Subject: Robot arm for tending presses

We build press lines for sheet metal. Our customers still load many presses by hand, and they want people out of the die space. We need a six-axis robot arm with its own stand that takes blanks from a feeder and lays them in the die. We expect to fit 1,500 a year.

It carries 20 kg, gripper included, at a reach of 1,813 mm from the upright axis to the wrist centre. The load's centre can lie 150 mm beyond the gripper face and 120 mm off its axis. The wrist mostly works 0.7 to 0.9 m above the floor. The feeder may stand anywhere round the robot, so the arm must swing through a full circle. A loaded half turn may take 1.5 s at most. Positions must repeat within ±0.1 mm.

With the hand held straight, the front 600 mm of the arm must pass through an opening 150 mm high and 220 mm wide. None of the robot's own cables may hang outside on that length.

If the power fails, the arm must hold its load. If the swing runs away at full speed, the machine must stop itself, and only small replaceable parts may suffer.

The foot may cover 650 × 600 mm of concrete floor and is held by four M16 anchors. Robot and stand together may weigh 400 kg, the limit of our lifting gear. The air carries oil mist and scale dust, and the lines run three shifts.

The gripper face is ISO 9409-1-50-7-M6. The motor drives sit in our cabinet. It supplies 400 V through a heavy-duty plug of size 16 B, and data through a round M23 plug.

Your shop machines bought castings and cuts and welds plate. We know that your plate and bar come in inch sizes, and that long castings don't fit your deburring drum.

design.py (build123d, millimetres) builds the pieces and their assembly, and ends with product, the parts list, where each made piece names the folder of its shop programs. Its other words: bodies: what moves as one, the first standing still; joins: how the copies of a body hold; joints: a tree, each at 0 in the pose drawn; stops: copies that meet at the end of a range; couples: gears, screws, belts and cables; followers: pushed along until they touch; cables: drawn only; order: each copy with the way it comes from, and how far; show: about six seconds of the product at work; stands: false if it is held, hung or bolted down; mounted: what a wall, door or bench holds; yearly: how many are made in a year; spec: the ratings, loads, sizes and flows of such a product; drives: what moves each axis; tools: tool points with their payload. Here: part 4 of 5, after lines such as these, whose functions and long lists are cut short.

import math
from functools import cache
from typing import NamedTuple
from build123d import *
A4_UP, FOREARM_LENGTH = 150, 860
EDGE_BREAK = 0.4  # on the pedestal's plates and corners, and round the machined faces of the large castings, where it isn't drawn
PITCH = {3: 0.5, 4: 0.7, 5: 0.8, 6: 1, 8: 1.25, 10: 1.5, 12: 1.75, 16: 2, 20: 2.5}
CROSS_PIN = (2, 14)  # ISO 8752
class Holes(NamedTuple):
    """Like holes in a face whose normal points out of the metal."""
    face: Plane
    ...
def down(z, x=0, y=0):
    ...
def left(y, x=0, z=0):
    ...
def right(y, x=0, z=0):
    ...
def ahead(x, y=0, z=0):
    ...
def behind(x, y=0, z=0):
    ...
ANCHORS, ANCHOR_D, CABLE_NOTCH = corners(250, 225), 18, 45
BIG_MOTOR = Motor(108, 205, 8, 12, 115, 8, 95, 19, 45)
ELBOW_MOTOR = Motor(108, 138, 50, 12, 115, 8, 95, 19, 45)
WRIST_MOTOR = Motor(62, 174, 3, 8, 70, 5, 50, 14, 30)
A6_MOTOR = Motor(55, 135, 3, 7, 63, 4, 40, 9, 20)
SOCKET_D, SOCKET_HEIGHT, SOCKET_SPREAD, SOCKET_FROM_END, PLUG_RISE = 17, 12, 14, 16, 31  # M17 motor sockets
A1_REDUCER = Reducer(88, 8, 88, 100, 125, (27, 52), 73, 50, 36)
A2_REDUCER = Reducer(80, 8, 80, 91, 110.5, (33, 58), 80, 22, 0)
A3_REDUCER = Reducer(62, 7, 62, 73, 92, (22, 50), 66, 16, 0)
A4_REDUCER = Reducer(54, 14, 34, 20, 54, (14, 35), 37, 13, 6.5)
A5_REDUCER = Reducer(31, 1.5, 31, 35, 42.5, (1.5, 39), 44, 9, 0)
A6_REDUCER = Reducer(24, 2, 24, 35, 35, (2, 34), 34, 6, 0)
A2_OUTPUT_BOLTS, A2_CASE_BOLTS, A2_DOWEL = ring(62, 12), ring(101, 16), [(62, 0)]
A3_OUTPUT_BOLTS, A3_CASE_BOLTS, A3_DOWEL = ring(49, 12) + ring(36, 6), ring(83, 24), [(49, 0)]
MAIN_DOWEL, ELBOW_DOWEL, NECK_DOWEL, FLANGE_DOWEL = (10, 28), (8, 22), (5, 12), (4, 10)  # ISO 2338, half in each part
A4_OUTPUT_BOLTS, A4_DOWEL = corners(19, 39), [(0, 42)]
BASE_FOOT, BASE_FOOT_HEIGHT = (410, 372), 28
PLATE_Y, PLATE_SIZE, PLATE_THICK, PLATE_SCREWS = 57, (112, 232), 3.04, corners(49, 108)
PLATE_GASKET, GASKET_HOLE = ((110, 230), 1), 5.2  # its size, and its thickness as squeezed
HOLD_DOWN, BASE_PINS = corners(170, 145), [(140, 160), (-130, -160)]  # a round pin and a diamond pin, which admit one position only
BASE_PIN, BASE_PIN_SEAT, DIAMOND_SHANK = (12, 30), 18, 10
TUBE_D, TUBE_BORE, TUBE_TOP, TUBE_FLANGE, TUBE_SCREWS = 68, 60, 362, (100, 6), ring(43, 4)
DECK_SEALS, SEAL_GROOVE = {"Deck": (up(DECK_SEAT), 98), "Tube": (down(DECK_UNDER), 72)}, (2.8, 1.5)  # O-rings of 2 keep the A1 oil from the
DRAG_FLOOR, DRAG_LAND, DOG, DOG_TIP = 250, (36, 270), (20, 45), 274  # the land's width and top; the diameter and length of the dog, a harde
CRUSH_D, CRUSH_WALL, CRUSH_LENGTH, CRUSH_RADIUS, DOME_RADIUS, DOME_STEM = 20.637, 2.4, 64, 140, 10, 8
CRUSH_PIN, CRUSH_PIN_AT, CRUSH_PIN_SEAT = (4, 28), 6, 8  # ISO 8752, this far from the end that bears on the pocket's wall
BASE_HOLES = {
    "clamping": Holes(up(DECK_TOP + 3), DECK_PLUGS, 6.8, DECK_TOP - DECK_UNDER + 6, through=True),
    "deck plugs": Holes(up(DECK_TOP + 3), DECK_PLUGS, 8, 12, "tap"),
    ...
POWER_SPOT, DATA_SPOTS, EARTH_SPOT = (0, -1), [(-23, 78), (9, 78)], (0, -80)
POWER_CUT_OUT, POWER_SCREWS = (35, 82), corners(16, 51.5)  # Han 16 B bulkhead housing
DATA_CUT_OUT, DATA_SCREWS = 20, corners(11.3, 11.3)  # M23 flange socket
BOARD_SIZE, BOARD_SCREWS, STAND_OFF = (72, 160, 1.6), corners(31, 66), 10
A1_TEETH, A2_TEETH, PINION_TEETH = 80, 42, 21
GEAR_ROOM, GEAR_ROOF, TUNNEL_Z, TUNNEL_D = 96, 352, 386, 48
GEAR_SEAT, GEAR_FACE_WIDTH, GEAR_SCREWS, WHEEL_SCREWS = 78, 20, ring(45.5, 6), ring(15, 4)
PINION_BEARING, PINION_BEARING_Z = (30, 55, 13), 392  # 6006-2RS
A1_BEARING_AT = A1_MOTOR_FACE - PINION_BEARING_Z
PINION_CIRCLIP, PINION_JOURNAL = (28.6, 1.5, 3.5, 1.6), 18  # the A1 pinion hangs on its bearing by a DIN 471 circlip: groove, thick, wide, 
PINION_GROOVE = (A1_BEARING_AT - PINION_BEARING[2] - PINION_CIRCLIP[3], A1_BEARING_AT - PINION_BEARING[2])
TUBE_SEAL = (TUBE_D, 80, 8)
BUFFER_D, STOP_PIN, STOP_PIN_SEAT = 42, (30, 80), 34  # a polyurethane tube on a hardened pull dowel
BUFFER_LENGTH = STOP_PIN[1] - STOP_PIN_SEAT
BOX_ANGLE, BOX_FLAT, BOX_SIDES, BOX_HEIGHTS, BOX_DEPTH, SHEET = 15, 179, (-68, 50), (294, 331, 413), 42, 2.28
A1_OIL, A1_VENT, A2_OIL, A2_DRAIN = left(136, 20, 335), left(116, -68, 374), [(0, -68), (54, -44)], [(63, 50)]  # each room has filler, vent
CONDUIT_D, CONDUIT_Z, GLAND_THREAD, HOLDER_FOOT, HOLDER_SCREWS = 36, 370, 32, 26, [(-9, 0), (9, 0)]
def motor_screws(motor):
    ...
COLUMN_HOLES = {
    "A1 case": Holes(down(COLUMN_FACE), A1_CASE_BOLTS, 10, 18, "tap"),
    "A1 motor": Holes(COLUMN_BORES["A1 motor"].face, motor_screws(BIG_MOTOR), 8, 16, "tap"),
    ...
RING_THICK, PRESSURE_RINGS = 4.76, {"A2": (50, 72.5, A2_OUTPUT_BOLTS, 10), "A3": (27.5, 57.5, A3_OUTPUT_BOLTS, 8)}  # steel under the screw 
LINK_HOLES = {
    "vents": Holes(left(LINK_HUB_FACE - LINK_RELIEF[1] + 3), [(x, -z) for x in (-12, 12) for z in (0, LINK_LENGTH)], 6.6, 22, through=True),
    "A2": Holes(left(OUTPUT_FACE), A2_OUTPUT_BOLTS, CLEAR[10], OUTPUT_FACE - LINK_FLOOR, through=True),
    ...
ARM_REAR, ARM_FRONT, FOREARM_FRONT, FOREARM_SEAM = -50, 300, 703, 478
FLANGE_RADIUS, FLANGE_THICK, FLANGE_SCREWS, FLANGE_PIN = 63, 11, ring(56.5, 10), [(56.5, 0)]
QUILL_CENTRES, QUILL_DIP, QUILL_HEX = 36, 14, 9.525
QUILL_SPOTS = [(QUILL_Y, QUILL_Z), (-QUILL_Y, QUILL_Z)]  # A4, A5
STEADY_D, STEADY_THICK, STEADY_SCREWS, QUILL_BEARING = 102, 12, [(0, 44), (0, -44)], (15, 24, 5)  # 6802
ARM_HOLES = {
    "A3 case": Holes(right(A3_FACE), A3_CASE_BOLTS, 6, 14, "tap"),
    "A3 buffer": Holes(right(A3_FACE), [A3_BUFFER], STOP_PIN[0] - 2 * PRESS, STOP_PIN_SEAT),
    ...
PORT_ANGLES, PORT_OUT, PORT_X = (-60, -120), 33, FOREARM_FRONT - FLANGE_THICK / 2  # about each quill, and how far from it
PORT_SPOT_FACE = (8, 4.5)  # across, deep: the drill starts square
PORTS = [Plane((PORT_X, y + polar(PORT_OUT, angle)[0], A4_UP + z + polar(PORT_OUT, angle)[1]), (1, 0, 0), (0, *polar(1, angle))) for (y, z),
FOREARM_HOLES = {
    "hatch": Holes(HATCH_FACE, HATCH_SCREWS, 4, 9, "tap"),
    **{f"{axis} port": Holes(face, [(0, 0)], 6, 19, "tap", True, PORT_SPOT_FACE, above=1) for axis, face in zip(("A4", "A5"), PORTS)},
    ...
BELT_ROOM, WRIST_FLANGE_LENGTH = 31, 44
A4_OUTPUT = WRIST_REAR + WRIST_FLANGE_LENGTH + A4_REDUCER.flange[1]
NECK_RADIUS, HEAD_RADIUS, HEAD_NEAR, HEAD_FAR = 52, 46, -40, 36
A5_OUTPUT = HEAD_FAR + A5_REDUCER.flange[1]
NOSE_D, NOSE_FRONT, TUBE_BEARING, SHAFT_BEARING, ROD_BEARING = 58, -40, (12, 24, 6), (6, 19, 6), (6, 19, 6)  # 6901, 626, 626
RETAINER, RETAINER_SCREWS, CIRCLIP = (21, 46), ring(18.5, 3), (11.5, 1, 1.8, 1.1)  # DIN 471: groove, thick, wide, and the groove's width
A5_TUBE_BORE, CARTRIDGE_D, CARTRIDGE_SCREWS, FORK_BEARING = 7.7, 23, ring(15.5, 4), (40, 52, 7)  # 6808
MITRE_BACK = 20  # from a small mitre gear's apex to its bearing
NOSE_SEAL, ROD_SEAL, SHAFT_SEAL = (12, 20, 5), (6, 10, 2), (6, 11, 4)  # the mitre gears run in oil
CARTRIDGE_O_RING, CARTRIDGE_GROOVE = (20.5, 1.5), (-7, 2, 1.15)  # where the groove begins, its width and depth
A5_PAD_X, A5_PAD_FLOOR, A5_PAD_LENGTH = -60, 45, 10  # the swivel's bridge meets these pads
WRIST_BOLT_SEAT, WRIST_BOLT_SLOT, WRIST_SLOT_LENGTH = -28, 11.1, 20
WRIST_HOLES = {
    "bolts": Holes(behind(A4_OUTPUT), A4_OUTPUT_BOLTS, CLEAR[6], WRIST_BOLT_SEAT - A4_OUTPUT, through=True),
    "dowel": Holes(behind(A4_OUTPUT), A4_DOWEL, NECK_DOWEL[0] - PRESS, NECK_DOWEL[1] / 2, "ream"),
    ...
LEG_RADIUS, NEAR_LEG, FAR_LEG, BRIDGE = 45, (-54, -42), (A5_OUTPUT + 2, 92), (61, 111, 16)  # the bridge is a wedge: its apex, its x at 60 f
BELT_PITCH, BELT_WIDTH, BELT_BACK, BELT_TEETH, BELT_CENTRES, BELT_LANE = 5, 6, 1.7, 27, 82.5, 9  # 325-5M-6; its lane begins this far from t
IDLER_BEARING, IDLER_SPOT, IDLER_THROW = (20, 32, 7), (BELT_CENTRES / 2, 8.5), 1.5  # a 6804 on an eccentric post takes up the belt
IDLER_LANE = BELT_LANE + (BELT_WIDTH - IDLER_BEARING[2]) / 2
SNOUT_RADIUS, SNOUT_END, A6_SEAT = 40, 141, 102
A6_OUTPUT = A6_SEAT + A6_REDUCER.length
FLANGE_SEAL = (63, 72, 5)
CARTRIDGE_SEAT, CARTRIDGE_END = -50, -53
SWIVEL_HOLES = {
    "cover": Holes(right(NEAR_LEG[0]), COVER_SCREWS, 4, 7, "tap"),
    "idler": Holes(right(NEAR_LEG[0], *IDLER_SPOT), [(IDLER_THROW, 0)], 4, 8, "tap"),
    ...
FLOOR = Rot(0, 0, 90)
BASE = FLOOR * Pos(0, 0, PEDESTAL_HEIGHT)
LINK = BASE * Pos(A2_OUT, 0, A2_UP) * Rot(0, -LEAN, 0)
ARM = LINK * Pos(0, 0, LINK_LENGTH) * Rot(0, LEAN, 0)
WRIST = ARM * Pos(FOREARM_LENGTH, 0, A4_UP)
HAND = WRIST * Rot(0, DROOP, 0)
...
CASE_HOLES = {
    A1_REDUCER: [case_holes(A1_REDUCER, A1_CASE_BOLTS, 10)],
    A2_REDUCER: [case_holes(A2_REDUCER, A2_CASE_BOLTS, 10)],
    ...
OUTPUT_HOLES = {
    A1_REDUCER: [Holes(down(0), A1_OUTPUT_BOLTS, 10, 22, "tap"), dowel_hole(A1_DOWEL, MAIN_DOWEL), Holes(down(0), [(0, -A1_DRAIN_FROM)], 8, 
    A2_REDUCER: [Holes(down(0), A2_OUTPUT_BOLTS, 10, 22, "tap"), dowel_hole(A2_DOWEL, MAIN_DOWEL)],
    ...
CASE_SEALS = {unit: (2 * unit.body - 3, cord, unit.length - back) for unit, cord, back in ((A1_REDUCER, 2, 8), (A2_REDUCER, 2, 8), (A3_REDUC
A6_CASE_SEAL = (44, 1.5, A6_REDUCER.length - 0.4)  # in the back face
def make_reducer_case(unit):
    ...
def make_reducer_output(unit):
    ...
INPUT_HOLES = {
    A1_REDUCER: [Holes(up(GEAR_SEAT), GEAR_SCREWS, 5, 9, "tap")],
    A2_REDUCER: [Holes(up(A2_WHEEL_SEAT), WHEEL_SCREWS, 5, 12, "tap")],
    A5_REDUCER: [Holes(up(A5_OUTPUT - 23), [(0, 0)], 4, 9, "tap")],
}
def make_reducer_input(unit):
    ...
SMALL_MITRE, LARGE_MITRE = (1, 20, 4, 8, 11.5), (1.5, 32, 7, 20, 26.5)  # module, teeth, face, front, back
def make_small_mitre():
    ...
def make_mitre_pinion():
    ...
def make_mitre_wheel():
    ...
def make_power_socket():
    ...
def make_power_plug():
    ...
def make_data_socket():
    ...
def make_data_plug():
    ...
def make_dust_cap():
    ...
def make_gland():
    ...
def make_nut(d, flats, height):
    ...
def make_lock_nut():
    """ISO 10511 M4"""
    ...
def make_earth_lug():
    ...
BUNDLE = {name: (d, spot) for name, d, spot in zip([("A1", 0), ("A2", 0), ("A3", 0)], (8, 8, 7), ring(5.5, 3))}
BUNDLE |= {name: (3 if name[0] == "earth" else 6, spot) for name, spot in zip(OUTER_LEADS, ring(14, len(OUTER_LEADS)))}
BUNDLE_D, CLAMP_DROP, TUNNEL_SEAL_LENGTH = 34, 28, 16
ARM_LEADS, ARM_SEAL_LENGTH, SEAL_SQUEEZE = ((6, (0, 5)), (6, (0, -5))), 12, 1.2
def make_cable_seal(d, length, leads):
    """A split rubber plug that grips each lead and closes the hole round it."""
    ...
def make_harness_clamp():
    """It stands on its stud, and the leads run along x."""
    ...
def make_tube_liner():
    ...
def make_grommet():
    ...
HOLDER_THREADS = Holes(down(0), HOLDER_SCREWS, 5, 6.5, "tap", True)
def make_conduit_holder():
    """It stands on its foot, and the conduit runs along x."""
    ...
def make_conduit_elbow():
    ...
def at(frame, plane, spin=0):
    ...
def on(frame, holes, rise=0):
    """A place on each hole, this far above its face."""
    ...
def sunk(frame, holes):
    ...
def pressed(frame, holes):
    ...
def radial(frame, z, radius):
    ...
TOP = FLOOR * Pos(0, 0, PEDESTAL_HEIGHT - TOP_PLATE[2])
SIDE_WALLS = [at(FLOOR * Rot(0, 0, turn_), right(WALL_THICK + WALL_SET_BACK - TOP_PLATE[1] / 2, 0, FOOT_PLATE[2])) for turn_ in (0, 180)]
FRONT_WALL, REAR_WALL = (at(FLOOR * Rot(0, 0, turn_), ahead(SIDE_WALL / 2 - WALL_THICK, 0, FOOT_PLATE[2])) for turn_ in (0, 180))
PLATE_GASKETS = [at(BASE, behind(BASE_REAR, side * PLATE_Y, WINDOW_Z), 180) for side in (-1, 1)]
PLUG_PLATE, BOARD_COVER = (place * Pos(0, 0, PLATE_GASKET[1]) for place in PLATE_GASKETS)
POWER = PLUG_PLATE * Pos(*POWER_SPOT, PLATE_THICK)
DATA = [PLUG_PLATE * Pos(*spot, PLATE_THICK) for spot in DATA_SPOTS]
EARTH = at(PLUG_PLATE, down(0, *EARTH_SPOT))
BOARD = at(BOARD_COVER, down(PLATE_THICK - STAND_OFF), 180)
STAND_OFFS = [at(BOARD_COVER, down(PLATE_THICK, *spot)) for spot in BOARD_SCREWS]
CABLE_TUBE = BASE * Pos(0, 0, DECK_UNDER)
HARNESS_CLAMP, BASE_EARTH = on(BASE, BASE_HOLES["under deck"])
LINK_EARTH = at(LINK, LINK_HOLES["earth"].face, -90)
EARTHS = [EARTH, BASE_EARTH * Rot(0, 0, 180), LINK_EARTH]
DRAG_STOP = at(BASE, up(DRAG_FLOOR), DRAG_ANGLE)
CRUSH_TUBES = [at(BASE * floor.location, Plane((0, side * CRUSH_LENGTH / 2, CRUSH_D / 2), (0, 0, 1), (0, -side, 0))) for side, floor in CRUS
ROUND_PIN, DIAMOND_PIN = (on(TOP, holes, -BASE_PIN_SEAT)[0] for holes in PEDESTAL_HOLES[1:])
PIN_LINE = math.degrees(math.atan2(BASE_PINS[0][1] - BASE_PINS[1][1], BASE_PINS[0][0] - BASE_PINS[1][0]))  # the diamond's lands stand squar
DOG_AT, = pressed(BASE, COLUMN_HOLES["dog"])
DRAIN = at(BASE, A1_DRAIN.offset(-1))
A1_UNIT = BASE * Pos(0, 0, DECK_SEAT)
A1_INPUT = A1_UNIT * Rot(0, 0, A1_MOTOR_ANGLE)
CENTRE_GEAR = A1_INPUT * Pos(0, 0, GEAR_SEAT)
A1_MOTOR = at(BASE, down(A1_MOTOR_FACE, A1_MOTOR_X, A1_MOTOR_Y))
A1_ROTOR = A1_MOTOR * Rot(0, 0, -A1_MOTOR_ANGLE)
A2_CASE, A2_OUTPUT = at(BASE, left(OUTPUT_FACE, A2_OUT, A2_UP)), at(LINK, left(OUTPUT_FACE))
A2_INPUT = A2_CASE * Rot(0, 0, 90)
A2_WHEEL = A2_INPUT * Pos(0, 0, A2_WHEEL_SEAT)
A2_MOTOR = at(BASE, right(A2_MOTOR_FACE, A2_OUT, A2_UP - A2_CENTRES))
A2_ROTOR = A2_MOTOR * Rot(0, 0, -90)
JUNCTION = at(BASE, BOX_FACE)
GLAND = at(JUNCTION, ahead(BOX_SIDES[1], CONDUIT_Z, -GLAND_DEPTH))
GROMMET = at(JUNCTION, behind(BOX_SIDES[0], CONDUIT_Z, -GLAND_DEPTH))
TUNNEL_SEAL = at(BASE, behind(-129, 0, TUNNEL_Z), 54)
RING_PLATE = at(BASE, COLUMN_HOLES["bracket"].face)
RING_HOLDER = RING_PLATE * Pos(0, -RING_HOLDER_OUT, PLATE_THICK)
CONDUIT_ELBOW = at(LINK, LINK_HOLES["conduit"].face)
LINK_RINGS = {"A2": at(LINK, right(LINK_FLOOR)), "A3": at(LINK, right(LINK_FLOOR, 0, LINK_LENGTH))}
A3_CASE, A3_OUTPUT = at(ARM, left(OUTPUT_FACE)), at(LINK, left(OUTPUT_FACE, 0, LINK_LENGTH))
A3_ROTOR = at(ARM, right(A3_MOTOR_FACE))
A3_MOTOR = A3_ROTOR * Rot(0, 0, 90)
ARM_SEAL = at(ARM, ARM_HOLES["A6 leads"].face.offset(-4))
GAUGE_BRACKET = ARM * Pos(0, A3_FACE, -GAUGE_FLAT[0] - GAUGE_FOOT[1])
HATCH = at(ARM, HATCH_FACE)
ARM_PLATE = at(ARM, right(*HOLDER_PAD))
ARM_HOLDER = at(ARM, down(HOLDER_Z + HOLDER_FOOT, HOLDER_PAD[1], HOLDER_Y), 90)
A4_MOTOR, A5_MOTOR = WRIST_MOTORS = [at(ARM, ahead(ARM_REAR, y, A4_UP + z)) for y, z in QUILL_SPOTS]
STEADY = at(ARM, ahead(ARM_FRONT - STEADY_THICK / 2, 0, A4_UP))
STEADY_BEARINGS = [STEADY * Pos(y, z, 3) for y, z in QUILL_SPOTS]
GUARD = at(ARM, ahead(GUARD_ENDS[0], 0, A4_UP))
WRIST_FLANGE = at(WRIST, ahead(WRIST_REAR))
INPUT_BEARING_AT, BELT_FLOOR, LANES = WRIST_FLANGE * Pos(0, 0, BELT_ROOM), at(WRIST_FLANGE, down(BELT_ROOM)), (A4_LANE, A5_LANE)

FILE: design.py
DRIVE_PULLEYS = [at(WRIST_FLANGE, down(BELT_ROOM, *spot), 180 - angle) for spot, angle in zip(QUILL_SPOTS, PORT_ANGLES)]
POSTS = [at(WRIST_FLANGE, down(BELT_ROOM, *spot)) for spot in POST_SPOTS]
PULLEY_BEARINGS = [pulley * Pos(0, 0, lane + row * PULLEY_BEARING[2]) for pulley, lane in zip(DRIVE_PULLEYS, LANES) for row in (0, 1)]
A4_PULLEY, A5_PULLEY = (BELT_FLOOR * Pos(0, 0, lane - 1) for lane in LANES)
SMALL_BELTS = [BELT_FLOOR * Pos(0, 0, lane + (SMALL_FACE - SMALL_BELT) / 2) * Rot(0, 0, angle) for lane, angle in zip(LANES, (QUILL_DIP, 180 - QUILL_DIP))]
A4_UNIT = at(WRIST, behind(A4_OUTPUT))
A6_MOTOR_AT = at(WRIST, ahead(A6_MOTOR_FACE))
A6_ROTOR = A6_MOTOR_AT
NOSE = at(WRIST, ahead(A4_OUTPUT))
NECK = at(WRIST, behind(0))
RETAINER_AT = NOSE * Pos(0, 0, NOSE_LENGTH)
CIRCLIPS = [at(WRIST, (ahead if side > 0 else behind)(x)) for x, side in CIRCLIP_FLANKS]
TUBE_BEARINGS = [NECK * Pos(0, 0, -NOSE_FRONT), A6_MOTOR_AT * Pos(0, 0, BRACKET_FLOOR - TUBE_BEARING[2])]

A5_CASE, A5_OUTPUT_AT = at(WRIST, right(A5_OUTPUT)), at(HAND, right(A5_OUTPUT))
A5_HALF_TOOTH, SMALL_HALF_TOOTH = 180 / LARGE_MITRE[1], 180 / SMALL_MITRE[1]
A5_INPUT, A5_WHEEL = A5_CASE * Rot(0, 0, -A5_HALF_TOOTH), at(WRIST, left(0), A5_HALF_TOOTH)
CROSS = [at(WRIST, right(0), SMALL_HALF_TOOTH), at(HAND, right(0, BELT_CENTRES), SMALL_HALF_TOOTH)]  # the upper and the lower cross shaft
TRUNNION, CARTRIDGE = at(WRIST, right(HEAD_NEAR)), at(HAND, right(CARTRIDGE_SEAT, BELT_CENTRES))
SHAFT_BEARINGS = [shaft * Pos(0, 0, z) for shaft in CROSS for z in (MITRE_BACK, -CARTRIDGE_END - SHAFT_BEARING[2])]
A6_PULLEYS = [shaft * Pos(0, 0, -CARTRIDGE_END) for shaft in CROSS]
SHAFT_SEALS = [at(shaft, down(MITRE_BACK + SHAFT_BEARING[2] + 0.5 + SHAFT_SEAL[2])) for shaft in CROSS]
FORK = at(WRIST, right(HEAD_NEAR - 4))
A6_UNIT = at(HAND, behind(A6_OUTPUT))
A6_WHEEL = at(HAND, ahead(BELT_CENTRES))
TOOL = at(HAND, ahead(A6_OUTPUT))
COVER = at(HAND, right(NEAR_LEG[0]))
IDLER = COVER * Pos(*IDLER_SPOT)

MOTORS = {"A1": (BIG_MOTOR, A1_MOTOR), "A2": (BIG_MOTOR, A2_MOTOR), "A3": (ELBOW_MOTOR, A3_MOTOR), "A4": (WRIST_MOTOR, A4_MOTOR), "A5": (WRIST_MOTOR, A5_MOTOR), "A6": (A6_MOTOR, A6_MOTOR_AT)}
PLUGS = {axis: [at(place, socket) for socket in motor_sockets(motor)] for axis, (motor, place) in MOTORS.items()}
BUFFERS = on(BASE, COLUMN_HOLES["A2 buffers"]) + on(ARM, ARM_HOLES["A3 buffer"])
A5_BUFFERS = pressed(WRIST, WRIST_HOLES["top pad"]) + pressed(WRIST, WRIST_HOLES["bottom pad"])
OIL_PLUGS = (on(BASE, COLUMN_HOLES["A1 oil"]) + on(BASE, COLUMN_HOLES["A2 oil"]) + on(BASE, COLUMN_HOLES["A2 drain"]) + on(ARM, ARM_HOLES["A3 oil"])
             + sunk(WRIST, WRIST_HOLES["oil"]) + on(HAND, SWIVEL_HOLES["oil"]))
BREATHER = at(BASE, A1_VENT)
A5_PULL_DOWELS = pressed(A5_OUTPUT_AT, OUTPUT_HOLES[A5_REDUCER][1])
CROSS_PINS = [  # the body, the shaft, the hub's place, and the pin's height in it
    ("A6 rotor", "A6 rod-1", A6_ROTOR, COUPLING_PIN_AT), ("A6 rotor", "A6 rod-1", NECK, MITRE_PIN_AT),
    *((body, f"Cross shaft-{k + 1}", *hub) for k, body in enumerate(("upper shaft", "lower shaft")) for hub in ((CROSS[k], MITRE_PIN_AT), (A6_PULLEYS[k], PULLEY_PIN_AT))),
    ("A6 input", "A6 reducer input-1", A6_WHEEL, MITRE_PIN_AT),
]
SPRING_PINS = [at(hub, behind(CROSS_PIN[1] / 2, 0, z)) for _, _, hub, z in CROSS_PINS]
LOCK_WASHER = (6.4, 11, 0.7)
LOCK_WASHERS = EARTHS + on(BASE, COLUMN_HOLES["box"], 2 * SHEET)


def case_seal(place, inside, cord, z):
    return place * Pos(0, 0, z) * make_o_ring(inside, cord)


def deck_seal(name):
    face, inside = DECK_SEALS[name]
    return at(BASE, face.offset(-SEAL_GROOVE[1] / 2)) * make_o_ring(inside)


def motor_bolts(axis):
    motor, place = MOTORS[axis]
    return on(place, Holes(down(-motor.flange), motor_screws(motor), 0, 0))


def turned_holes(name, k=0):
    return TURNED[name].holes[k]


def coupling_screws(motor):
    """They keep the coupling and the quill from sliding; the key and the hexagon carry the torque."""
    return [radial(motor, holes.face.origin.Z, across / 2 + 5) for holes, across in zip(TURNED["Quill coupling"].holes, (WRIST_MOTOR.shaft, QUILL_HEX))]


CAP, BUTTON, SET = "ISO4762", "ISO7380", "ISO4026"
SCREWS = {  # standard, thread, length, the body that carries them, places
    "Hold-down bolt": (CAP, 20, 70, "frame", [BASE * Pos(*spot, BASE_FOOT_HEIGHT + 3) for spot in HOLD_DOWN]),
    "A1 output screw": (CAP, 10, 45, "frame", on(BASE, BASE_HOLES["output"])),
    "Tube screw": (CAP, 5, 14, "frame", on(CABLE_TUBE, turned_holes("Cable tube"))),
    "Plug plate screw": (BUTTON, 5, 12, "frame", [PLUG_PLATE * Pos(*spot, PLATE_THICK) for spot in PLATE_SCREWS]),
    "Board cover screw": (BUTTON, 5, 12, "frame", [BOARD_COVER * Pos(*spot, PLATE_THICK) for spot in PLATE_SCREWS]),
    "Power socket screw": (CAP, 4, 14, "frame", [POWER * Pos(*spot, 5) for spot in POWER_SCREWS]),
    "Data socket screw": (BUTTON, 3, 6, "frame", [socket * Pos(*spot, 3) for socket in DATA for spot in DATA_SCREWS]),
    "Earth screw": (BUTTON, 6, 16, "frame", [PLUG_PLATE * Pos(*EARTH_SPOT, PLATE_THICK + 1.6)]),
    "Base earth screw": (BUTTON, 6, 10, "frame", [BASE_EARTH * Pos(0, 0, 1.5)]),
    "Base screw": (BUTTON, 6, 10, "frame", on(BASE, BASE_HOLES["side"]) + on(BASE, BASE_HOLES["box top"])),
    "Board screw": (BUTTON, 3, 6, "frame", [BOARD * Pos(*spot, BOARD_SIZE[2]) for spot in BOARD_SCREWS]),
    "A1 case screw": (CAP, 10, 40, "column", on(A1_UNIT, CASE_HOLES[A1_REDUCER][0])),
    "Centre gear screw": (CAP, 5, 30, "A1 gear", sunk(CENTRE_GEAR, turned_holes("Centre gear"))),
    "A1 motor screw": (CAP, 8, 25, "column", motor_bolts("A1")),
    "A2 case screw": (CAP, 10, 40, "column", on(A2_CASE, CASE_HOLES[A2_REDUCER][0])),
    "A2 wheel screw": (CAP, 5, 25, "A2 gear", sunk(A2_WHEEL, turned_holes("A2 wheel"))),
    "A2 pinion screw": (CAP, 6, 30, "A2 rotor", [A2_ROTOR * Pos(0, 0, PINION_SCREW_SEAT)]),
    "A2 motor screw": (CAP, 8, 25, "column", motor_bolts("A2")),
    "Junction screw": (BUTTON, 6, 16, "column", on(BASE, COLUMN_HOLES["box"], 2 * SHEET + LOCK_WASHER[2])),
    "Ring bracket screw": (BUTTON, 6, 12, "column", on(BASE, COLUMN_HOLES["bracket"], PLATE_THICK)),
    "Ring holder screw": (BUTTON, 5, 8, "column", on(RING_HOLDER, HOLDER_THREADS, PLATE_THICK)),
    "A2 output screw": (CAP, 10, 45, "link arm", [LINK_RINGS["A2"] * Pos(*spot, RING_THICK) for spot in A2_OUTPUT_BOLTS]),
    "A3 output screw": (CAP, 8, 40, "link arm", [LINK_RINGS["A3"] * Pos(*spot, RING_THICK) for spot in A3_OUTPUT_BOLTS]),
    "Link earth screw": (BUTTON, 6, 10, "link arm", [LINK_EARTH * Pos(0, 0, 1.5)]),
    "Conduit elbow screw": (BUTTON, 5, 12, "link arm", on(LINK, LINK_HOLES["conduit"], 5)),
    "A3 case screw": (CAP, 6, 40, "arm", on(A3_CASE, CASE_HOLES[A3_REDUCER][0])),
    "A3 motor screw": (CAP, 8, 25, "arm", motor_bolts("A3")),
    "Arm bracket screw": (BUTTON, 5, 10, "arm", on(ARM, ARM_HOLES["holder"], PLATE_THICK)),
    "Gauge bracket screw": (BUTTON, 5, 14, "arm", on(GAUGE_BRACKET, GAUGE_BRACKET_HOLES["screws"])),
    "Hatch screw": (BUTTON, 4, 10, "arm", on(ARM, FOREARM_HOLES["hatch"], PLATE_GASKET[1] + SHEET)),
    "Arm holder screw": (BUTTON, 5, 8, "arm", on(ARM_HOLDER, HOLDER_THREADS, PLATE_THICK)),
    "Steady screw": (CAP, 4, 14, "arm", sunk(STEADY, turned_holes("Steady plate"))),
    "Forearm screw": (CAP, 5, 20, "arm", on(ARM, Holes(behind(ARM_FRONT - FLANGE_THICK, 0, A4_UP), FLANGE_SCREWS, 0, 0))),
    "Wrist screw": (CAP, 5, 20, "arm", on(WRIST_FLANGE, turned_holes("Wrist flange"), FLANGE_THICK)),
    "A4 motor screw": (CAP, 5, 16, "arm", motor_bolts("A4")),
    "A5 motor screw": (CAP, 5, 16, "arm", motor_bolts("A5")),
    "A6 motor screw": (CAP, 4, 16, "arm", motor_bolts("A6")),
    "A4 case screw": (CAP, 5, 16, "arm", sunk(WRIST_FLANGE, turned_holes("Wrist flange", 1))),
    "Bracket screw": (CAP, 5, 50, "arm", sunk(A6_MOTOR_AT, turned_holes("Motor bracket", 1))),
    "A4 coupling screw": (SET, 4, 5, "A4 rotor", coupling_screws(A4_MOTOR)),
    "A5 coupling screw": (SET, 4, 5, "A5 rotor", coupling_screws(A5_MOTOR)),
    "A4 pulley screw": (SET, 4, 5, "A4 rotor", [radial(DRIVE_PULLEYS[0], DRIVE_SCREW_AT, QUILL_HEX / 2 + 5)]),
    "A5 pulley screw": (SET, 4, 5, "A5 rotor", [radial(DRIVE_PULLEYS[1], DRIVE_SCREW_AT, QUILL_HEX / 2 + 5)]),
    "Forearm port screw": (SET, 6, 6, "arm", [at(ARM, face.offset(-PORT_SPOT_FACE[1])) for face in PORTS]),
    "Retainer screw": (BUTTON, 3, 8, "wrist", on(NOSE, turned_holes("Bearing nose"), SHEET)),
    "Post screw": (SET, 5, 12, "arm", [radial(WRIST_FLANGE * Pos(*spot) * Rot(0, 0, spin), POST_SCREW_AT, POST_D / 2 + 12) for spot, spin in zip(POST_SPOTS, (180, 0))]),
    "Idler screw": (BUTTON, 4, 25, "swivel", on(IDLER, turned_holes("Idler post"))),
    "Wrist body bolt": (CAP, 6, 60, "wrist", on(WRIST, Holes(ahead(WRIST_BOLT_SEAT), A4_OUTPUT_BOLTS, 0, 0))),
    "A5 case screw": (CAP, 3, 20, "wrist", sunk(A5_CASE, CASE_HOLES[A5_REDUCER][0])),
    "A5 wheel screw": (BUTTON, 4, 10, "A5 input", [at(A5_WHEEL, down(LARGE_MITRE[3]))]),
    "Trunnion screw": (CAP, 3, 20, "wrist", on(TRUNNION, turned_holes("Trunnion"))),
    "A5 output screw": (CAP, 5, 20, "swivel", sunk(HAND, SWIVEL_HOLES["A5"])),
    "Cartridge screw": (CAP, 3, 10, "swivel", on(CARTRIDGE, turned_holes("Cartridge"))),
    "A6 case screw": (CAP, 3, 20, "swivel", sunk(A6_UNIT, CASE_HOLES[A6_REDUCER][0])),
    "Cover screw": (CAP, 4, 14, "swivel", sunk(COVER, COVER_HOLES)),
    "Port screw": (BUTTON, 6, 8, "swivel", on(COVER, COVER_PORT)),
    "Flange screw": (CAP, 5, 14, "flange", sunk(TOOL, turned_holes("Tool flange", 2))),
}
PINS = {  # ISO 2338: across, length, the body that carries them, the copy that they are pressed into, places
    "Base pin": (*BASE_PIN, "frame", "Top plate-1", [ROUND_PIN]),
    "A1 dowel": (*MAIN_DOWEL, "frame", "Base-1", pressed(BASE, BASE_HOLES["dowel"])),
    "A2 dowel": (*MAIN_DOWEL, "link arm", "Link arm-1", pressed(LINK, LINK_HOLES["A2 dowel"])),
    "A3 dowel": (*ELBOW_DOWEL, "link arm", "Link arm-1", pressed(LINK, LINK_HOLES["A3 dowel"])),
    "A4 dowel": (*NECK_DOWEL, "wrist", "Wrist body-1", pressed(WRIST, WRIST_HOLES["dowel"])),
    "A6 dowel": (*FLANGE_DOWEL, "flange", "Tool flange-1", pressed(TOOL, turned_holes("Tool flange", 3))),
    "Gauge bracket pin": (4, 12, "arm", "Arm housing-1", pressed(ARM, ARM_HOLES["gauge pins"])),
    "Forearm pin": (4, 12, "arm", "Forearm-1", pressed(ARM, FOREARM_HOLES["rear pin"])),
    "Wrist pin": (4, 12, "arm", "Wrist flange-1", pressed(WRIST_FLANGE, turned_holes("Wrist flange", 4))),
    "Bracket pin": (4, 12, "arm", "Wrist flange-1", pressed(WRIST_FLANGE, turned_holes("Wrist flange", 3))),
}


def screws(name):
    return [place * make_screw(*SCREWS[name][:3]) for place in SCREWS[name][-1]]


def pins(name):
    return [place * make_pin(*PINS[name][:2]) for place in PINS[name][-1]]


if __name__ == "__main__":
    assembly = Compound(children=[
        FLOOR * make_foot_plate(),  # Foot plate-1
        *[place * make_wall(SIDE_WALL, edge=EDGE_BREAK) for place in SIDE_WALLS],  # Side wall
        FRONT_WALL * make_wall(END_WALL),  # Front wall-1
        REAR_WALL * make_wall(END_WALL, CABLE_NOTCH),  # Rear wall-1
        TOP * make_top_plate(),  # Top plate-1
        *[at(TOP, down(0, *spot)) * make_nut(20, 30, 18) for spot in HOLD_DOWN],  # Hold-down nut
        BASE * make_base(),  # Base-1
        *[BASE * Pos(*spot, BASE_FOOT_HEIGHT) * make_ring(21, 37, 3) for spot in HOLD_DOWN],  # Hold-down washer
        CABLE_TUBE * make_turned("Cable tube"),  # Cable tube-1
        BASE * Pos(0, 0, TUBE_TOP) * make_tube_liner(),  # Tube liner-1
        HARNESS_CLAMP * make_harness_clamp(),  # Harness clamp-1
        DRAG_STOP * make_drag_stop(),  # Drag stop-1
        *[place * make_crush_tube() for place in CRUSH_TUBES],  # Crush tube
        *[place * Pos(0, 0, CRUSH_LENGTH) * make_domed_buffer() for place in CRUSH_TUBES],  # A1 buffer
        *[place * make_ring(2.4, CRUSH_PIN[0] + 0.04, CRUSH_PIN[1]) for place in pressed(BASE, BASE_HOLES["crush pins"])],  # Crush tube pin
        DRAIN * make_screw(SET, 16, 12),  # Drain plug-1
        *[place * make_screw(SET, 8, 8) for place in on(BASE, BASE_HOLES["deck plugs"])],  # Deck plug
        deck_seal("Deck"),  # Deck O-ring-1
        deck_seal("Tube"),  # Tube O-ring-1
        *[place * make_flat_gasket("Plate gasket") for place in PLATE_GASKETS],  # Plate gasket
        PLUG_PLATE * make_plug_plate(),  # Plug plate-1
        POWER * make_power_socket(),  # Power socket-1
        *[at(POWER, down(-PLATE_THICK, *spot)) * make_lock_nut() for spot in POWER_SCREWS],  # Power socket nut
        POWER * make_power_plug(),  # Power plug-1
        *[place * make_data_socket() for place in DATA],  # Data socket
        DATA[0] * make_data_plug(),  # Data plug-1
        DATA[1] * make_dust_cap(),  # Dust cap-1
        PLUG_PLATE * Pos(*EARTH_SPOT, PLATE_THICK) * make_ring(6.4, 12, 1.6),  # Earth washer-1
        *[place * make_ring(*LOCK_WASHER) for place in LOCK_WASHERS],  # Earth lock washer
        *[place * Pos(0, 0, LOCK_WASHER[2]) * make_earth_lug() for place in EARTHS],  # Earth lug
        EARTH * Pos(0, 0, 1.5) * make_nut(6, 10, 5.2),  # Earth nut-1
        BOARD_COVER * make_board_cover(),  # Board cover-1
        *[place * make_ring(3, 4.2, STAND_OFF) for place in STAND_OFFS],  # Stand-off
        BOARD * make_board(),  # Resolver board-1
        A1_UNIT * make_reducer_output(A1_REDUCER),  # A1 reducer output-1
        A1_UNIT * make_reducer_case(A1_REDUCER),  # A1 reducer case-1
        A1_INPUT * make_reducer_input(A1_REDUCER),  # A1 reducer input-1
        case_seal(A1_UNIT, *CASE_SEALS[A1_REDUCER]),  # A1 O-ring-1
        CENTRE_GEAR * make_gear("Centre gear", A1_TEETH, A1_GEAR_TEETH_AT),  # Centre gear-1
        BASE * make_column(),  # Column-1
        at(BASE, down(GEAR_ROOF + TUBE_SEAL[2])) * make_lip_seal(TUBE_SEAL),  # Tube seal-1
        *[place * make_stator(BIG_MOTOR) for place in (A1_MOTOR, A2_MOTOR)],  # Main motor
        *[place * make_rotor(BIG_MOTOR) for place in (A1_ROTOR, A2_ROTOR)],  # Main rotor
        *[place * make_motor_inset(BIG_MOTOR, 1) for place in (A1_MOTOR, A2_MOTOR)],  # Main brake
        *[place * make_motor_inset(BIG_MOTOR, 2) for place in (A1_MOTOR, A2_MOTOR)],  # Main resolver

        *[at(place, MOTOR_LIP_SEAT) * make_lip_seal(MOTOR_LIP_SEAL) for place in (A1_MOTOR, A2_MOTOR)],  # Main seal
        *[place * Pos(0, 0, 3.2) * make_o_ring(MOTOR_SEAL) for place in (A1_MOTOR, A2_MOTOR, A3_MOTOR)],  # Motor O-ring
        A1_ROTOR * make_a1_pinion(),  # A1 pinion-1
        A1_ROTOR * Pos(0, 0, A1_BEARING_AT - PINION_BEARING[2]) * make_locating_ring(PINION_BEARING, outer=False),  # Pinion bearing inner-1
        A1_ROTOR * Pos(0, 0, A1_BEARING_AT - PINION_BEARING[2]) * make_locating_ring(PINION_BEARING, outer=True),  # Pinion bearing outer-1
        at(A1_ROTOR, down(PINION_GROOVE[1])) * make_circlip(PINION_CIRCLIP),  # Pinion circlip-1
        A2_ROTOR * make_gear("A2 pinion", PINION_TEETH, A2_PINION_TEETH_AT),  # A2 pinion-1
        A2_WHEEL * make_gear("A2 wheel", A2_TEETH, (0, GEAR_FACE_WIDTH)),  # A2 wheel-1
        A2_CASE * make_reducer_case(A2_REDUCER),  # A2 reducer case-1
        A2_INPUT * make_reducer_input(A2_REDUCER),  # A2 reducer input-1
        A2_OUTPUT * make_reducer_output(A2_REDUCER),  # A2 reducer output-1
        case_seal(A2_CASE, *CASE_SEALS[A2_REDUCER]),  # A2 O-ring-1
        *[place * Pos(0, 0, -STOP_PIN_SEAT) * make_pull_dowel(*STOP_PIN, 20) for place in BUFFERS],  # Stop pin
        *[place * make_ring(STOP_PIN[0] - 0.5, BUFFER_D, BUFFER_LENGTH) for place in BUFFERS],  # Buffer
        *[place * make_oil_plug() for place in OIL_PLUGS],  # Oil plug
        BREATHER * make_oil_plug(8),  # Breather-1
        JUNCTION * make_junction_box(),  # Junction box-1
        JUNCTION * Pos(0, 0, SHEET) * make_junction_cover(),  # Junction cover-1
        GLAND * make_gland(),  # Conduit gland-1
        GLAND * Pos(0, 0, -SHEET - 4) * Rot(0, 0, 30) * make_nut(GLAND_THREAD, 36, 4),  # Gland nut-1
        GROMMET * make_grommet(),  # Grommet-1
        TUNNEL_SEAL * make_cable_seal(TUNNEL_D, TUNNEL_SEAL_LENGTH, tuple(BUNDLE.values())),  # Tunnel grommet-1
        RING_PLATE * make_ring_bracket(),  # Ring bracket-1
        *[place * make_conduit_holder() for place in (RING_HOLDER, ARM_HOLDER)],  # Conduit holder
        LINK * make_link_arm(),  # Link arm-1
        LINK_RINGS["A2"] * make_pressure_ring("A2"),  # A2 pressure ring-1
        LINK_RINGS["A3"] * make_pressure_ring("A3"),  # A3 pressure ring-1
        CONDUIT_ELBOW * make_conduit_elbow(),  # Conduit elbow-1
        A3_OUTPUT * make_reducer_output(A3_REDUCER),  # A3 reducer output-1
        A3_CASE * make_reducer_case(A3_REDUCER),  # A3 reducer case-1
        A3_CASE * make_reducer_input(A3_REDUCER),  # A3 reducer input-1
        case_seal(A3_CASE, *CASE_SEALS[A3_REDUCER]),  # A3 O-ring-1
        ARM * make_arm_housing(),  # Arm housing-1
        A3_MOTOR * make_stator(ELBOW_MOTOR),  # Elbow motor-1
        A3_ROTOR * make_rotor(ELBOW_MOTOR),  # Elbow rotor-1
        A3_MOTOR * make_motor_inset(ELBOW_MOTOR, 1),  # Elbow brake-1
        A3_MOTOR * make_motor_inset(ELBOW_MOTOR, 2),  # Elbow resolver-1
        at(A3_MOTOR, MOTOR_LIP_SEAT) * make_lip_seal(MOTOR_LIP_SEAL),  # Elbow seal-1
        ARM_SEAL * make_cable_seal(ARM_HOLES["A6 leads"].d, ARM_SEAL_LENGTH, ARM_LEADS),  # Arm grommet-1
        ARM_PLATE * make_arm_bracket(),  # Arm bracket-1
        GAUGE_BRACKET * make_gauge_bracket(),  # Gauge bracket-1
        *[place * make_stator(WRIST_MOTOR) for place in WRIST_MOTORS],  # Wrist motor
        *[place * make_rotor(WRIST_MOTOR) for place in WRIST_MOTORS],  # Wrist rotor
        *[place * make_motor_inset(WRIST_MOTOR, 1) for place in WRIST_MOTORS],  # Wrist brake
        *[place * make_motor_inset(WRIST_MOTOR, 2) for place in WRIST_MOTORS],  # Wrist resolver
        *[place * make_motor_plug(True) for axis in ("A1", "A2", "A3", "A4", "A5") for place in PLUGS[axis]],  # Angled plug
        *[place * make_hex_sleeve("Quill coupling") for place in WRIST_MOTORS],  # Quill coupling
        *[place * Pos(0, 0, WRIST_MOTOR.reach) * Rot(0, 0, 30) * make_quill() for place in WRIST_MOTORS],  # Quill
        STEADY * make_steady_plate(),  # Steady plate-1
        GUARD * make_guard_tube(),  # Guard tube-1
        *[place * make_hex_sleeve("Steady sleeve") for place in STEADY_BEARINGS],  # Steady sleeve
        *[place * make_inner_ring(QUILL_BEARING) for place in STEADY_BEARINGS],  # Quill bearing inner
        *[place * make_outer_ring(QUILL_BEARING) for place in STEADY_BEARINGS],  # Quill bearing outer
        ARM * make_forearm(),  # Forearm-1
        HATCH * make_flat_gasket("Hatch gasket"),  # Hatch gasket-1
        HATCH * Pos(0, 0, PLATE_GASKET[1]) * make_hatch_cover(),  # Hatch cover-1
        WRIST_FLANGE * make_turned("Wrist flange"),  # Wrist flange-1
        INPUT_BEARING_AT * make_inner_ring(INPUT_BEARING),  # Input bearing inner-1
        INPUT_BEARING_AT * make_outer_ring(INPUT_BEARING),  # Input bearing outer-1
        POSTS[0] * make_post("A4 post", A4_LANE),  # A4 post-1
        POSTS[1] * make_post("A5 post", A5_LANE),  # A5 post-1
        *[place * make_locating_ring(PULLEY_BEARING, outer=False) for place in PULLEY_BEARINGS],  # Pulley bearing inner
        *[place * make_locating_ring(PULLEY_BEARING, outer=True) for place in PULLEY_BEARINGS],  # Pulley bearing outer
        DRIVE_PULLEYS[0] * make_pulley("A4 drive pulley"),  # A4 drive pulley-1
        DRIVE_PULLEYS[1] * make_pulley("A5 drive pulley"),  # A5 drive pulley-1
        A4_PULLEY * make_pulley("A4 pulley"),  # A4 pulley-1
        A5_PULLEY * make_pulley("A5 pulley"),  # A5 pulley-1
        *[place * make_short_belt() for place in SMALL_BELTS],  # Short belt
        A6_MOTOR_AT * make_motor_bracket(),  # Motor bracket-1
        A6_MOTOR_AT * make_stator(A6_MOTOR),  # Flange motor-1
        A6_ROTOR * make_rotor(A6_MOTOR),  # Flange rotor-1
        A6_MOTOR_AT * make_motor_inset(A6_MOTOR, 1),  # Flange brake-1
        A6_MOTOR_AT * make_motor_inset(A6_MOTOR, 2),  # Flange resolver-1
        *[place * make_motor_plug(False) for place in PLUGS["A6"]],  # Straight plug
        A6_ROTOR * make_rod_coupling(),  # Rod coupling-1
        at(WRIST, ahead(A6_ROD_ENDS[0])) * make_shaft("A6 rod"),  # A6 rod-1
        at(WRIST, ahead(A5_TUBE_ENDS[0])) * make_shaft("A5 tube"),  # A5 tube-1
        *[place * make_locating_ring(TUBE_BEARING, outer=False) for place in TUBE_BEARINGS],  # Tube bearing inner
        *[place * make_locating_ring(TUBE_BEARING, outer=True) for place in TUBE_BEARINGS],  # Tube bearing outer
        A4_UNIT * make_reducer_case(A4_REDUCER),  # A4 reducer case-1
        A4_UNIT * make_reducer_input(A4_REDUCER),  # A4 reducer input-1
        A4_UNIT * make_reducer_output(A4_REDUCER),  # A4 reducer output-1
        WRIST * make_wrist_body(),  # Wrist body-1
        *[place * make_pad(A5_PAD_LENGTH) for place in A5_BUFFERS],  # A5 buffer
        NOSE * make_turned("Bearing nose"),  # Bearing nose-1
        RETAINER_AT * make_retainer(),  # Bearing retainer-1
        *[place * make_circlip(CIRCLIP) for place in CIRCLIPS],  # Circlip
        NOSE * Pos(0, 0, NOSE_SEAL_SEAT) * make_lip_seal(NOSE_SEAL),  # Nose seal-1
        at(NECK, down(ROD_SEAL_SEAT)) * make_lip_seal(ROD_SEAL),  # Rod seal-1
        NECK * make_mitre_pinion(),  # A5 mitre pinion-1
        NECK * Pos(0, 0, MITRE_BACK) * make_inner_ring(ROD_BEARING),  # Rod bearing inner-1
        NECK * Pos(0, 0, MITRE_BACK) * make_outer_ring(ROD_BEARING),  # Rod bearing outer-1
        A5_WHEEL * make_mitre_wheel(),  # A5 mitre wheel-1
        A5_CASE * make_reducer_case(A5_REDUCER),  # A5 reducer case-1
        A5_INPUT * make_reducer_input(A5_REDUCER),  # A5 reducer input-1
        A5_OUTPUT_AT * make_reducer_output(A5_REDUCER),  # A5 reducer output-1
        case_seal(A5_CASE, *CASE_SEALS[A5_REDUCER]),  # A5 O-ring-1
        *[place * make_pull_dowel(6, 24, 4) for place in A5_PULL_DOWELS],  # A5 dowel
        *[place * make_small_mitre() for place in (NECK, *CROSS, A6_WHEEL)],  # A6 mitre gear
        *[place * make_ring(1.2, CROSS_PIN[0] + 0.04, CROSS_PIN[1]) for place in SPRING_PINS],  # Spring pin
        TRUNNION * make_cartridge("Trunnion"),  # Trunnion-1
        CARTRIDGE * make_cartridge("Cartridge"),  # Cartridge-1
        *[case_seal(place, *CARTRIDGE_O_RING, CARTRIDGE_GROOVE[0] + CARTRIDGE_GROOVE[1] / 2) for place in (TRUNNION, CARTRIDGE)],  # Cartridge O-ring
        *[place * make_lip_seal(SHAFT_SEAL) for place in SHAFT_SEALS],  # Shaft seal
        *[place * Pos(0, 0, CROSS_SHAFT_ENDS[0]) * make_shaft("Cross shaft") for place in CROSS],  # Cross shaft
        *[place * make_inner_ring(SHAFT_BEARING) for place in SHAFT_BEARINGS],  # Shaft bearing inner
        *[place * make_outer_ring(SHAFT_BEARING) for place in SHAFT_BEARINGS],  # Shaft bearing outer
        A6_PULLEYS[0] * make_pulley("A6 pulley"),  # A6 pulley-1
        A6_PULLEYS[1] * make_pulley("A6 lower pulley"),  # A6 lower pulley-1
        COVER * Pos(0, 0, BELT_LANE) * make_swivel_belt(),  # Swivel belt-1
        IDLER * make_idler_post(),  # Idler post-1
        IDLER * Pos(0, 0, IDLER_LANE) * make_inner_ring(IDLER_BEARING),  # Idler bearing inner-1
        IDLER * Pos(0, 0, IDLER_LANE) * make_outer_ring(IDLER_BEARING),  # Idler bearing outer-1
        FORK * make_locating_ring(FORK_BEARING, outer=False),  # Fork bearing inner-1
        FORK * make_locating_ring(FORK_BEARING, outer=True),  # Fork bearing outer-1
        HAND * make_swivel(),  # Swivel-1
        COVER * make_gasket(),  # Cover gasket-1
        COVER * make_belt_cover(),  # Belt cover-1
        A6_UNIT * make_reducer_case(A6_REDUCER),  # A6 reducer case-1
        A6_UNIT * make_reducer_input(A6_REDUCER),  # A6 reducer input-1
        A6_UNIT * make_reducer_output(A6_REDUCER),  # A6 reducer output-1
        case_seal(A6_UNIT, *A6_CASE_SEAL),  # A6 O-ring-1
        at(HAND, behind(SNOUT_END)) * make_lip_seal(FLANGE_SEAL),  # Flange seal-1
        TOOL * make_turned("Tool flange"),  # Tool flange-1
        *screws("Hold-down bolt"),  # Hold-down bolt
        *screws("A1 output screw"),  # A1 output screw
        *screws("Tube screw"),  # Tube screw
        *screws("Plug plate screw"),  # Plug plate screw
        *screws("Board cover screw"),  # Board cover screw
        *screws("Power socket screw"),  # Power socket screw
        *screws("Data socket screw"),  # Data socket screw
        *screws("Earth screw"),  # Earth screw
        *screws("Base earth screw"),  # Base earth screw
        *screws("Base screw"),  # Base screw
        *screws("Board screw"),  # Board screw
        *screws("A1 case screw"),  # A1 case screw
        *screws("Centre gear screw"),  # Centre gear screw
        *screws("A1 motor screw"),  # A1 motor screw
        *screws("A2 case screw"),  # A2 case screw
        *screws("A2 wheel screw"),  # A2 wheel screw
        *screws("A2 pinion screw"),  # A2 pinion screw
        *screws("A2 motor screw"),  # A2 motor screw
        *screws("Junction screw"),  # Junction screw
        *screws("Ring bracket screw"),  # Ring bracket screw
        *screws("Ring holder screw"),  # Ring holder screw
        *screws("A2 output screw"),  # A2 output screw
        *screws("A3 output screw"),  # A3 output screw
        *screws("Link earth screw"),  # Link earth screw
        *screws("Conduit elbow screw"),  # Conduit elbow screw
        *screws("A3 case screw"),  # A3 case screw
        *screws("A3 motor screw"),  # A3 motor screw
        *screws("Arm bracket screw"),  # Arm bracket screw
        *screws("Gauge bracket screw"),  # Gauge bracket screw
        *screws("Hatch screw"),  # Hatch screw
        *screws("Arm holder screw"),  # Arm holder screw
        *screws("Steady screw"),  # Steady screw
        *screws("Forearm screw"),  # Forearm screw
        *screws("Wrist screw"),  # Wrist screw
        *screws("A4 motor screw"),  # A4 motor screw
        *screws("A5 motor screw"),  # A5 motor screw
        *screws("A6 motor screw"),  # A6 motor screw
        *screws("A4 case screw"),  # A4 case screw
        *screws("Bracket screw"),  # Bracket screw
        *screws("A4 coupling screw"),  # A4 coupling screw
        *screws("A5 coupling screw"),  # A5 coupling screw
        *screws("A4 pulley screw"),  # A4 pulley screw
        *screws("A5 pulley screw"),  # A5 pulley screw
        *screws("Forearm port screw"),  # Forearm port screw
        *screws("Retainer screw"),  # Retainer screw
        *screws("Post screw"),  # Post screw
        *screws("Idler screw"),  # Idler screw
        *screws("Wrist body bolt"),  # Wrist body bolt
        *screws("A5 case screw"),  # A5 case screw
        *screws("A5 wheel screw"),  # A5 wheel screw
        *screws("Trunnion screw"),  # Trunnion screw
        *screws("A5 output screw"),  # A5 output screw
        *screws("Cartridge screw"),  # Cartridge screw
        *screws("A6 case screw"),  # A6 case screw
        *screws("Cover screw"),  # Cover screw
        *screws("Port screw"),  # Port screw
        *screws("Flange screw"),  # Flange screw
        *pins("Base pin"),  # Base pin
        DIAMOND_PIN * Rot(0, 0, PIN_LINE) * make_diamond_pin(),  # Diamond pin-1
        DOG_AT * make_pull_dowel(*DOG, 10),  # Dog-1
        *pins("A1 dowel"),  # A1 dowel
        *pins("A2 dowel"),  # A2 dowel
        *pins("A3 dowel"),  # A3 dowel
        *pins("A4 dowel"),  # A4 dowel
        *pins("A6 dowel"),  # A6 dowel
        *pins("Gauge bracket pin"),  # Gauge bracket pin
        *pins("Forearm pin"),  # Forearm pin
        *pins("Wrist pin"),  # Wrist pin
        *pins("Bracket pin"),  # Bracket pin
    ])


# ---------------------------------------------------------------- the product
def xyz(place, point=(0, 0, 0)):
    return [round(v, 3) for v in (place * Pos(*point)).position]


def way(place, vector=(0, 0, 1)):
    return [round(v, 5) for v in (place * Pos(*vector)).position - place.position]


def each(name, *numbers):
    return [f"{name}-{k}" for k in numbers or range(1, len({**SCREWS, **PINS}[name][-1]) + 1)]


def one(*names):
    return [f"{name}-1" for name in names]


def thread(place, d, pitch, length, male=False):
    return {"male": male, "d": d, "pitch": pitch, "from": xyz(place), "to": xyz(place, (0, 0, -length))}


def tapped(patterns):
    return [thread(place, holes.d, PITCH[holes.d], holes.depth) for holes in patterns if holes.kind == "tap" for place in on(Pos(), holes)]


def made(name, material, finish):
    return {name: {"folder": name.lower().replace(" ", "_"), "material": material, "finish": finish}}


ORANGE, BLACK, GREY = "#e8581c paint", "#141414 paint", "#7b8085 paint"
IRON, CAST_ALLOY, ALLOY, STEEL, GEAR_STEEL, SHAFT_STEEL, SHEET_STEEL = "ductile iron", "aluminium A356", "aluminium 6061-T6", "mild steel S235", "case-hardening steel 16MnCr5", "alloy steel 42CrMo4", "steel DC01"
MADE = [
    *((name, STEEL, GREY) for name in ("Foot plate", "Side wall", "Front wall", "Rear wall", "Top plate")),
    ("Base", IRON, BLACK), ("Column", IRON, ORANGE),
    *((name, CAST_ALLOY, ORANGE) for name in ("Link arm", "Arm housing", "Forearm", "Wrist body", "Swivel")),
    *((name, ALLOY, ORANGE) for name in ("Wrist flange", "Belt cover", "Gauge bracket")),
    *((name, SHEET_STEEL, BLACK) for name in ("Plug plate", "Junction box", "Ring bracket")),
    *((name, SHEET_STEEL, "#9a9d9c paint") for name in ("Board cover", "Junction cover")), ("Hatch cover", SHEET_STEEL, ORANGE), ("Bearing retainer", SHEET_STEEL, "blackened steel"),
    *((name, "structural steel S355", "zinc steel") for name in ("Arm bracket", "Crush tube")),
    *((name, "structural steel S355", ORANGE) for name in ("A2 pressure ring", "A3 pressure ring")),
    *((name, GEAR_STEEL, "steel") for name in ("Centre gear", "A1 pinion", "A2 pinion", "A2 wheel")),
    *((name, SHAFT_STEEL, "steel") for name in ("Quill", "A5 tube", "A6 rod", "Cross shaft")),
    *((name, "steel C45", "blackened steel") for name in ("Cable tube", "Quill coupling", "Steady sleeve", "Rod coupling", "A4 drive pulley", "A5 drive pulley", "Trunnion", "Cartridge", "Idler post", "A4 post", "A5 post", "Drag stop", "Tool flange")),
    *((name, ALLOY, "aluminium") for name in ("Steady plate", "Guard tube", "Motor bracket", "Bearing nose", "A4 pulley", "A5 pulley", "A6 pulley", "A6 lower pulley")),
    *((name, "foam", "black rubber") for name in ("Cover gasket", *FLAT_GASKETS)), ("Resolver board", "FR4", "green"),
]
MOTOR_KINDS = {  # name, grams of stator, rotor, brake and resolver
    "Main": (BIG_MOTOR, "AC servo motor 108 square, 400 V 2.5 kW 8 N m, with shaft seal, 24 V brake, resolver and PTC thermal protector", (5200, 1700, 900, 200)),
    "Elbow": (ELBOW_MOTOR, "AC servo motor 108 square, 400 V 1.5 kW 4.9 N m, with shaft seal, 24 V brake, resolver and PTC thermal protector", (3700, 1200, 900, 200)),
    "Wrist": (WRIST_MOTOR, "AC servo motor 62 square, 400 V 600 W 1.9 N m, with 24 V brake, resolver and PTC thermal protector", (1500, 450, 250, 80)),
    "Flange": (A6_MOTOR, "AC servo motor 55 square, 400 V 400 W 0.85 N m, with 24 V brake, resolver and PTC thermal protector", (950, 250, 150, 50)),
}
SEALED_MOTORS = ("Main", "Elbow")
REDUCER_KINDS = {  # name, grams of case, output and input
    "A1": (A1_REDUCER, "hollow cycloidal reducer size 120C, 36.75:1, with main bearings and lip seal", (7500, 9500, 1200)),
    "A2": (A2_REDUCER, "cycloidal reducer size 125N, 81:1, with main bearings and lip seal", (5500, 8000, 600)),
    "A3": (A3_REDUCER, "cycloidal reducer size 60N, 141:1, with main bearings and lip seal", (3800, 4200, 500)),
    "A4": (A4_REDUCER, "hollow strain wave reducer size 25, 80:1, with crossed-roller bearing, and a ball bearing at the front of its input shaft", (700, 750, 100)),
    "A5": (A5_REDUCER, "cup strain wave reducer size 25, 80:1, with crossed-roller bearing, lip seal, and input shaft in two ball bearings", (650, 630, 70)),
    "A6": (A6_REDUCER, "cup strain wave reducer size 20, 50:1, with crossed-roller bearing, lip seal, and input shaft in two ball bearings", (420, 310, 30)),
}
BEARINGS = {"Pinion": "sealed ball bearing 6006-2RS, 30 x 55 x 13", "Quill": "BEARING 6802-2RS", "Pulley": "sealed ball bearing 6800-2RS, 10 x 19 x 5", "Input": "BEARING 6903-2RS",
            "Tube": "sealed ball bearing 6901-2RS, 12 x 24 x 6", "Shaft": "BEARING 626-2Z", "Idler": "BEARING 6804-2RS", "Rod": "BEARING 626", "Fork": "sealed ball bearing 6808-2RS, 40 x 52 x 7"}
POWER_CONNECTOR = "heavy-duty connector size 16 B, 500 V 16 A, 6 motors and 24 V brakes, with locking lever"


def bought(name, finish, material, grams, threads=()):
    return {"bought": name, "finish": finish, "material": material, "grams": grams, **({"threads": list(threads)} if threads else {})}


pieces = {name: entry for row in MADE for name, entry in made(*row).items()}
for kind, (motor, name, grams) in MOTOR_KINDS.items():
    sockets = [thread(socket.offset(SOCKET_HEIGHT).location, SOCKET_D, 1, SOCKET_HEIGHT - 2, True) for socket in motor_sockets(motor)]
    end_thread = [thread(Pos(0, 0, motor.reach), 6, 1, 17)] if motor.shaft == BIG_MOTOR.shaft else ()
    pieces[f"{kind} motor"] = bought(name, "#19191b paint", "aluminium", grams[0], sockets)
    pieces[f"{kind} rotor"] = bought(name, "steel", "steel", grams[1], end_thread)
    pieces[f"{kind} brake"] = bought(name, "blackened steel", "steel", grams[2])
    pieces[f"{kind} resolver"] = bought(name, "copper", "steel", grams[3])
    if kind in SEALED_MOTORS:
        pieces[f"{kind} seal"] = bought(name, "black rubber", "rubber FKM", 6)
for axis, (unit, name, grams) in REDUCER_KINDS.items():
    finish = "steel" if axis in ("A1", "A6") else ORANGE
    pieces[f"{axis} reducer case"] = bought(name, finish, "steel", grams[0], tapped(CASE_HOLES[unit]))
    pieces[f"{axis} reducer output"] = bought(name, finish, "steel", grams[1], tapped(OUTPUT_HOLES[unit]))
    pieces[f"{axis} reducer input"] = bought(name, "steel", "steel", grams[2], tapped(INPUT_HOLES.get(unit, ())))
for kind, name in BEARINGS.items():
    for side in ("inner", "outer"):
        pieces[f"{kind} bearing {side}"] = {"bought": name} if name.startswith("BEARING") else {"bought": name, "finish": "steel", "material": "bearing steel 100Cr6"}
pieces |= {name: {"bought": f"{standard} M{d}x{length}"} for name, (standard, d, length, _, _) in SCREWS.items()}
for name in ("A2 output screw", "A3 output screw", "A3 case screw", "A2 case screw"):  # sprayed with the links
    pieces[name]["finish"] = "#c9480f paint"
for name in ("Port screw", "Forearm port screw"):
    pieces[name]["finish"] = ORANGE
pieces["Hold-down bolt"]["finish"] = "blackened steel"
pieces |= {name: {"bought": f"ISO2338 {d}x{length}"} for name, (d, length, *_) in PINS.items()}
O_RINGS = {axis: CASE_SEALS[REDUCER_KINDS[axis][0]] for axis in ("A1", "A2", "A3", "A5")} | {"A6": A6_CASE_SEAL, "Cartridge": CARTRIDGE_O_RING, "Motor": (MOTOR_SEAL, 2)} | {name: (inside, 2) for name, (_, inside) in DECK_SEALS.items()}
pieces |= {f"{name} O-ring": {"bought": f"ORING {inside}x{cord}", "material": "rubber NBR"} for name, (inside, cord, *_) in O_RINGS.items()}
pieces |= {f"{name} seal": bought("radial lip seal {} x {} x {}".format(*size), "black rubber", rubber, grams) for name, size, rubber, grams in (
    ("Tube", TUBE_SEAL, "rubber NBR", 15), ("Flange", FLANGE_SEAL, "rubber NBR", 8), ("Nose", NOSE_SEAL, "rubber FKM", 2), ("Rod", ROD_SEAL, "rubber FKM", 0.2), ("Shaft", SHAFT_SEAL, "rubber FKM", 0.5))}
plug_thread = [thread(Pos(0, 0, SOCKET_HEIGHT), SOCKET_D, 1, SOCKET_HEIGHT - 3)]
pieces |= {
    "Hold-down washer": {"bought": "ISO7089 M20", "finish": "blackened steel"},
    "Hold-down nut": {"bought": "ISO4032 M20", "finish": "steel"},
    "Power socket nut": {"bought": "ISO10511 M4"},
    "Earth washer": {"bought": "ISO7089 M6"},
    "Earth lock washer": bought("serrated lock washer DIN 6798 A 6.4", "zinc steel", "spring steel", 0.4),
    "Earth lug": bought("ring lug M6 for 2.5 mm2", "tin", "copper", 2),
    "Earth nut": {"bought": "ISO4032 M6"},
    "Tunnel grommet": bought("split sealing grommet for a 48 hole and 13 leads, with strain relief", "black rubber", "rubber NBR", 28),
    "Arm grommet": bought("split sealing grommet for a 24 hole and 2 leads, with strain relief", "black rubber", "rubber NBR", 8),
    "Harness clamp": bought("cable clamp 34 with stud M6", "black plastic", "PA6", 16, [thread(Pos(), 6, 1, 9, True)]),
    "Tube liner": bought("edge bush for a 60 bore", "black plastic", "PA6", 8),
    "Stand-off": {"bought": f"STANDOFF M3x{STAND_OFF}"},
    "Power socket": bought(POWER_CONNECTOR, "#a9acad paint", "aluminium", 260),
    "Power plug": bought(POWER_CONNECTOR, "#d8d2cb paint", "aluminium", 380),
    "Data socket": bought("M23 flange socket, 12 poles, 24 V and data", "zinc steel", "brass", 45, [thread(Pos(0, 0, 18), 23, 1, 11, True)]),
    "Data plug": bought("M23 cable plug, 12 poles", "black plastic", "brass", 90, [thread(Pos(0, 0, 18), 23, 1, 10)]),
    "Dust cap": bought("M23 dust cap", "black plastic", "PA6", 5, [thread(Pos(0, 0, 18), 23, 1, 10)]),
    "Angled plug": bought("M17 angled motor plug, 9 poles, keyed, 630 V 14 A", "zinc steel", "brass", 55, plug_thread),
    "Straight plug": bought("M17 straight motor plug, 9 poles, keyed, 630 V 14 A", "zinc steel", "brass", 40, plug_thread),
    "Stop pin": bought("hardened pull dowel ISO 8735, 30 x 80", "steel", "bearing steel 100Cr6", 370),
    "Buffer": bought("polyurethane tube 30 x 42 x 46, 92 Shore A", "#c9480f plastic", "rubber PU", 38),
    "A1 buffer": bought("domed polyurethane push-in buffer 20, 92 Shore A", "#c9480f plastic", "rubber PU", 4),

    "Crush tube pin": bought("spring pin ISO 8752, 4 x 28", "blackened steel", "spring steel", 1.7),
    "Dog": bought("hardened pull dowel ISO 8735, 20 x 45", "steel", "bearing steel 100Cr6", 100),
    "Diamond pin": bought("hardened and ground diamond locating pin, head 12 x 14, shank 10 m6 x 18", "steel", "bearing steel 100Cr6", 18),
    "Circlip": bought("circlip DIN 471, 12 x 1", "blackened steel", "spring steel", 0.5) | {"flexible": True},
    "Pinion circlip": bought("circlip DIN 471, 30 x 1.5", "blackened steel", "spring steel", 3.3) | {"flexible": True},
    "A5 buffer": bought("polyurethane round buffer 18 x 10, 92 Shore A", "#c9480f plastic", "rubber PU", 3),
    "A5 dowel": bought("hardened pull dowel ISO 8735, 6 x 24", "steel", "bearing steel 100Cr6", 5),
    "Spring pin": bought("spring pin ISO 8752, 2 x 14", "blackened steel", "spring steel", 0.2),
    "Drain plug": bought("magnetic socket plug M16 with thread sealant", "blackened steel", "steel", 15, [thread(Pos(), 16, 2, 12, True)]),
    "Breather": bought("breather plug M8 with filter", "zinc steel", "brass", 9, [thread(Pos(), 8, 1.25, 8, True)]),
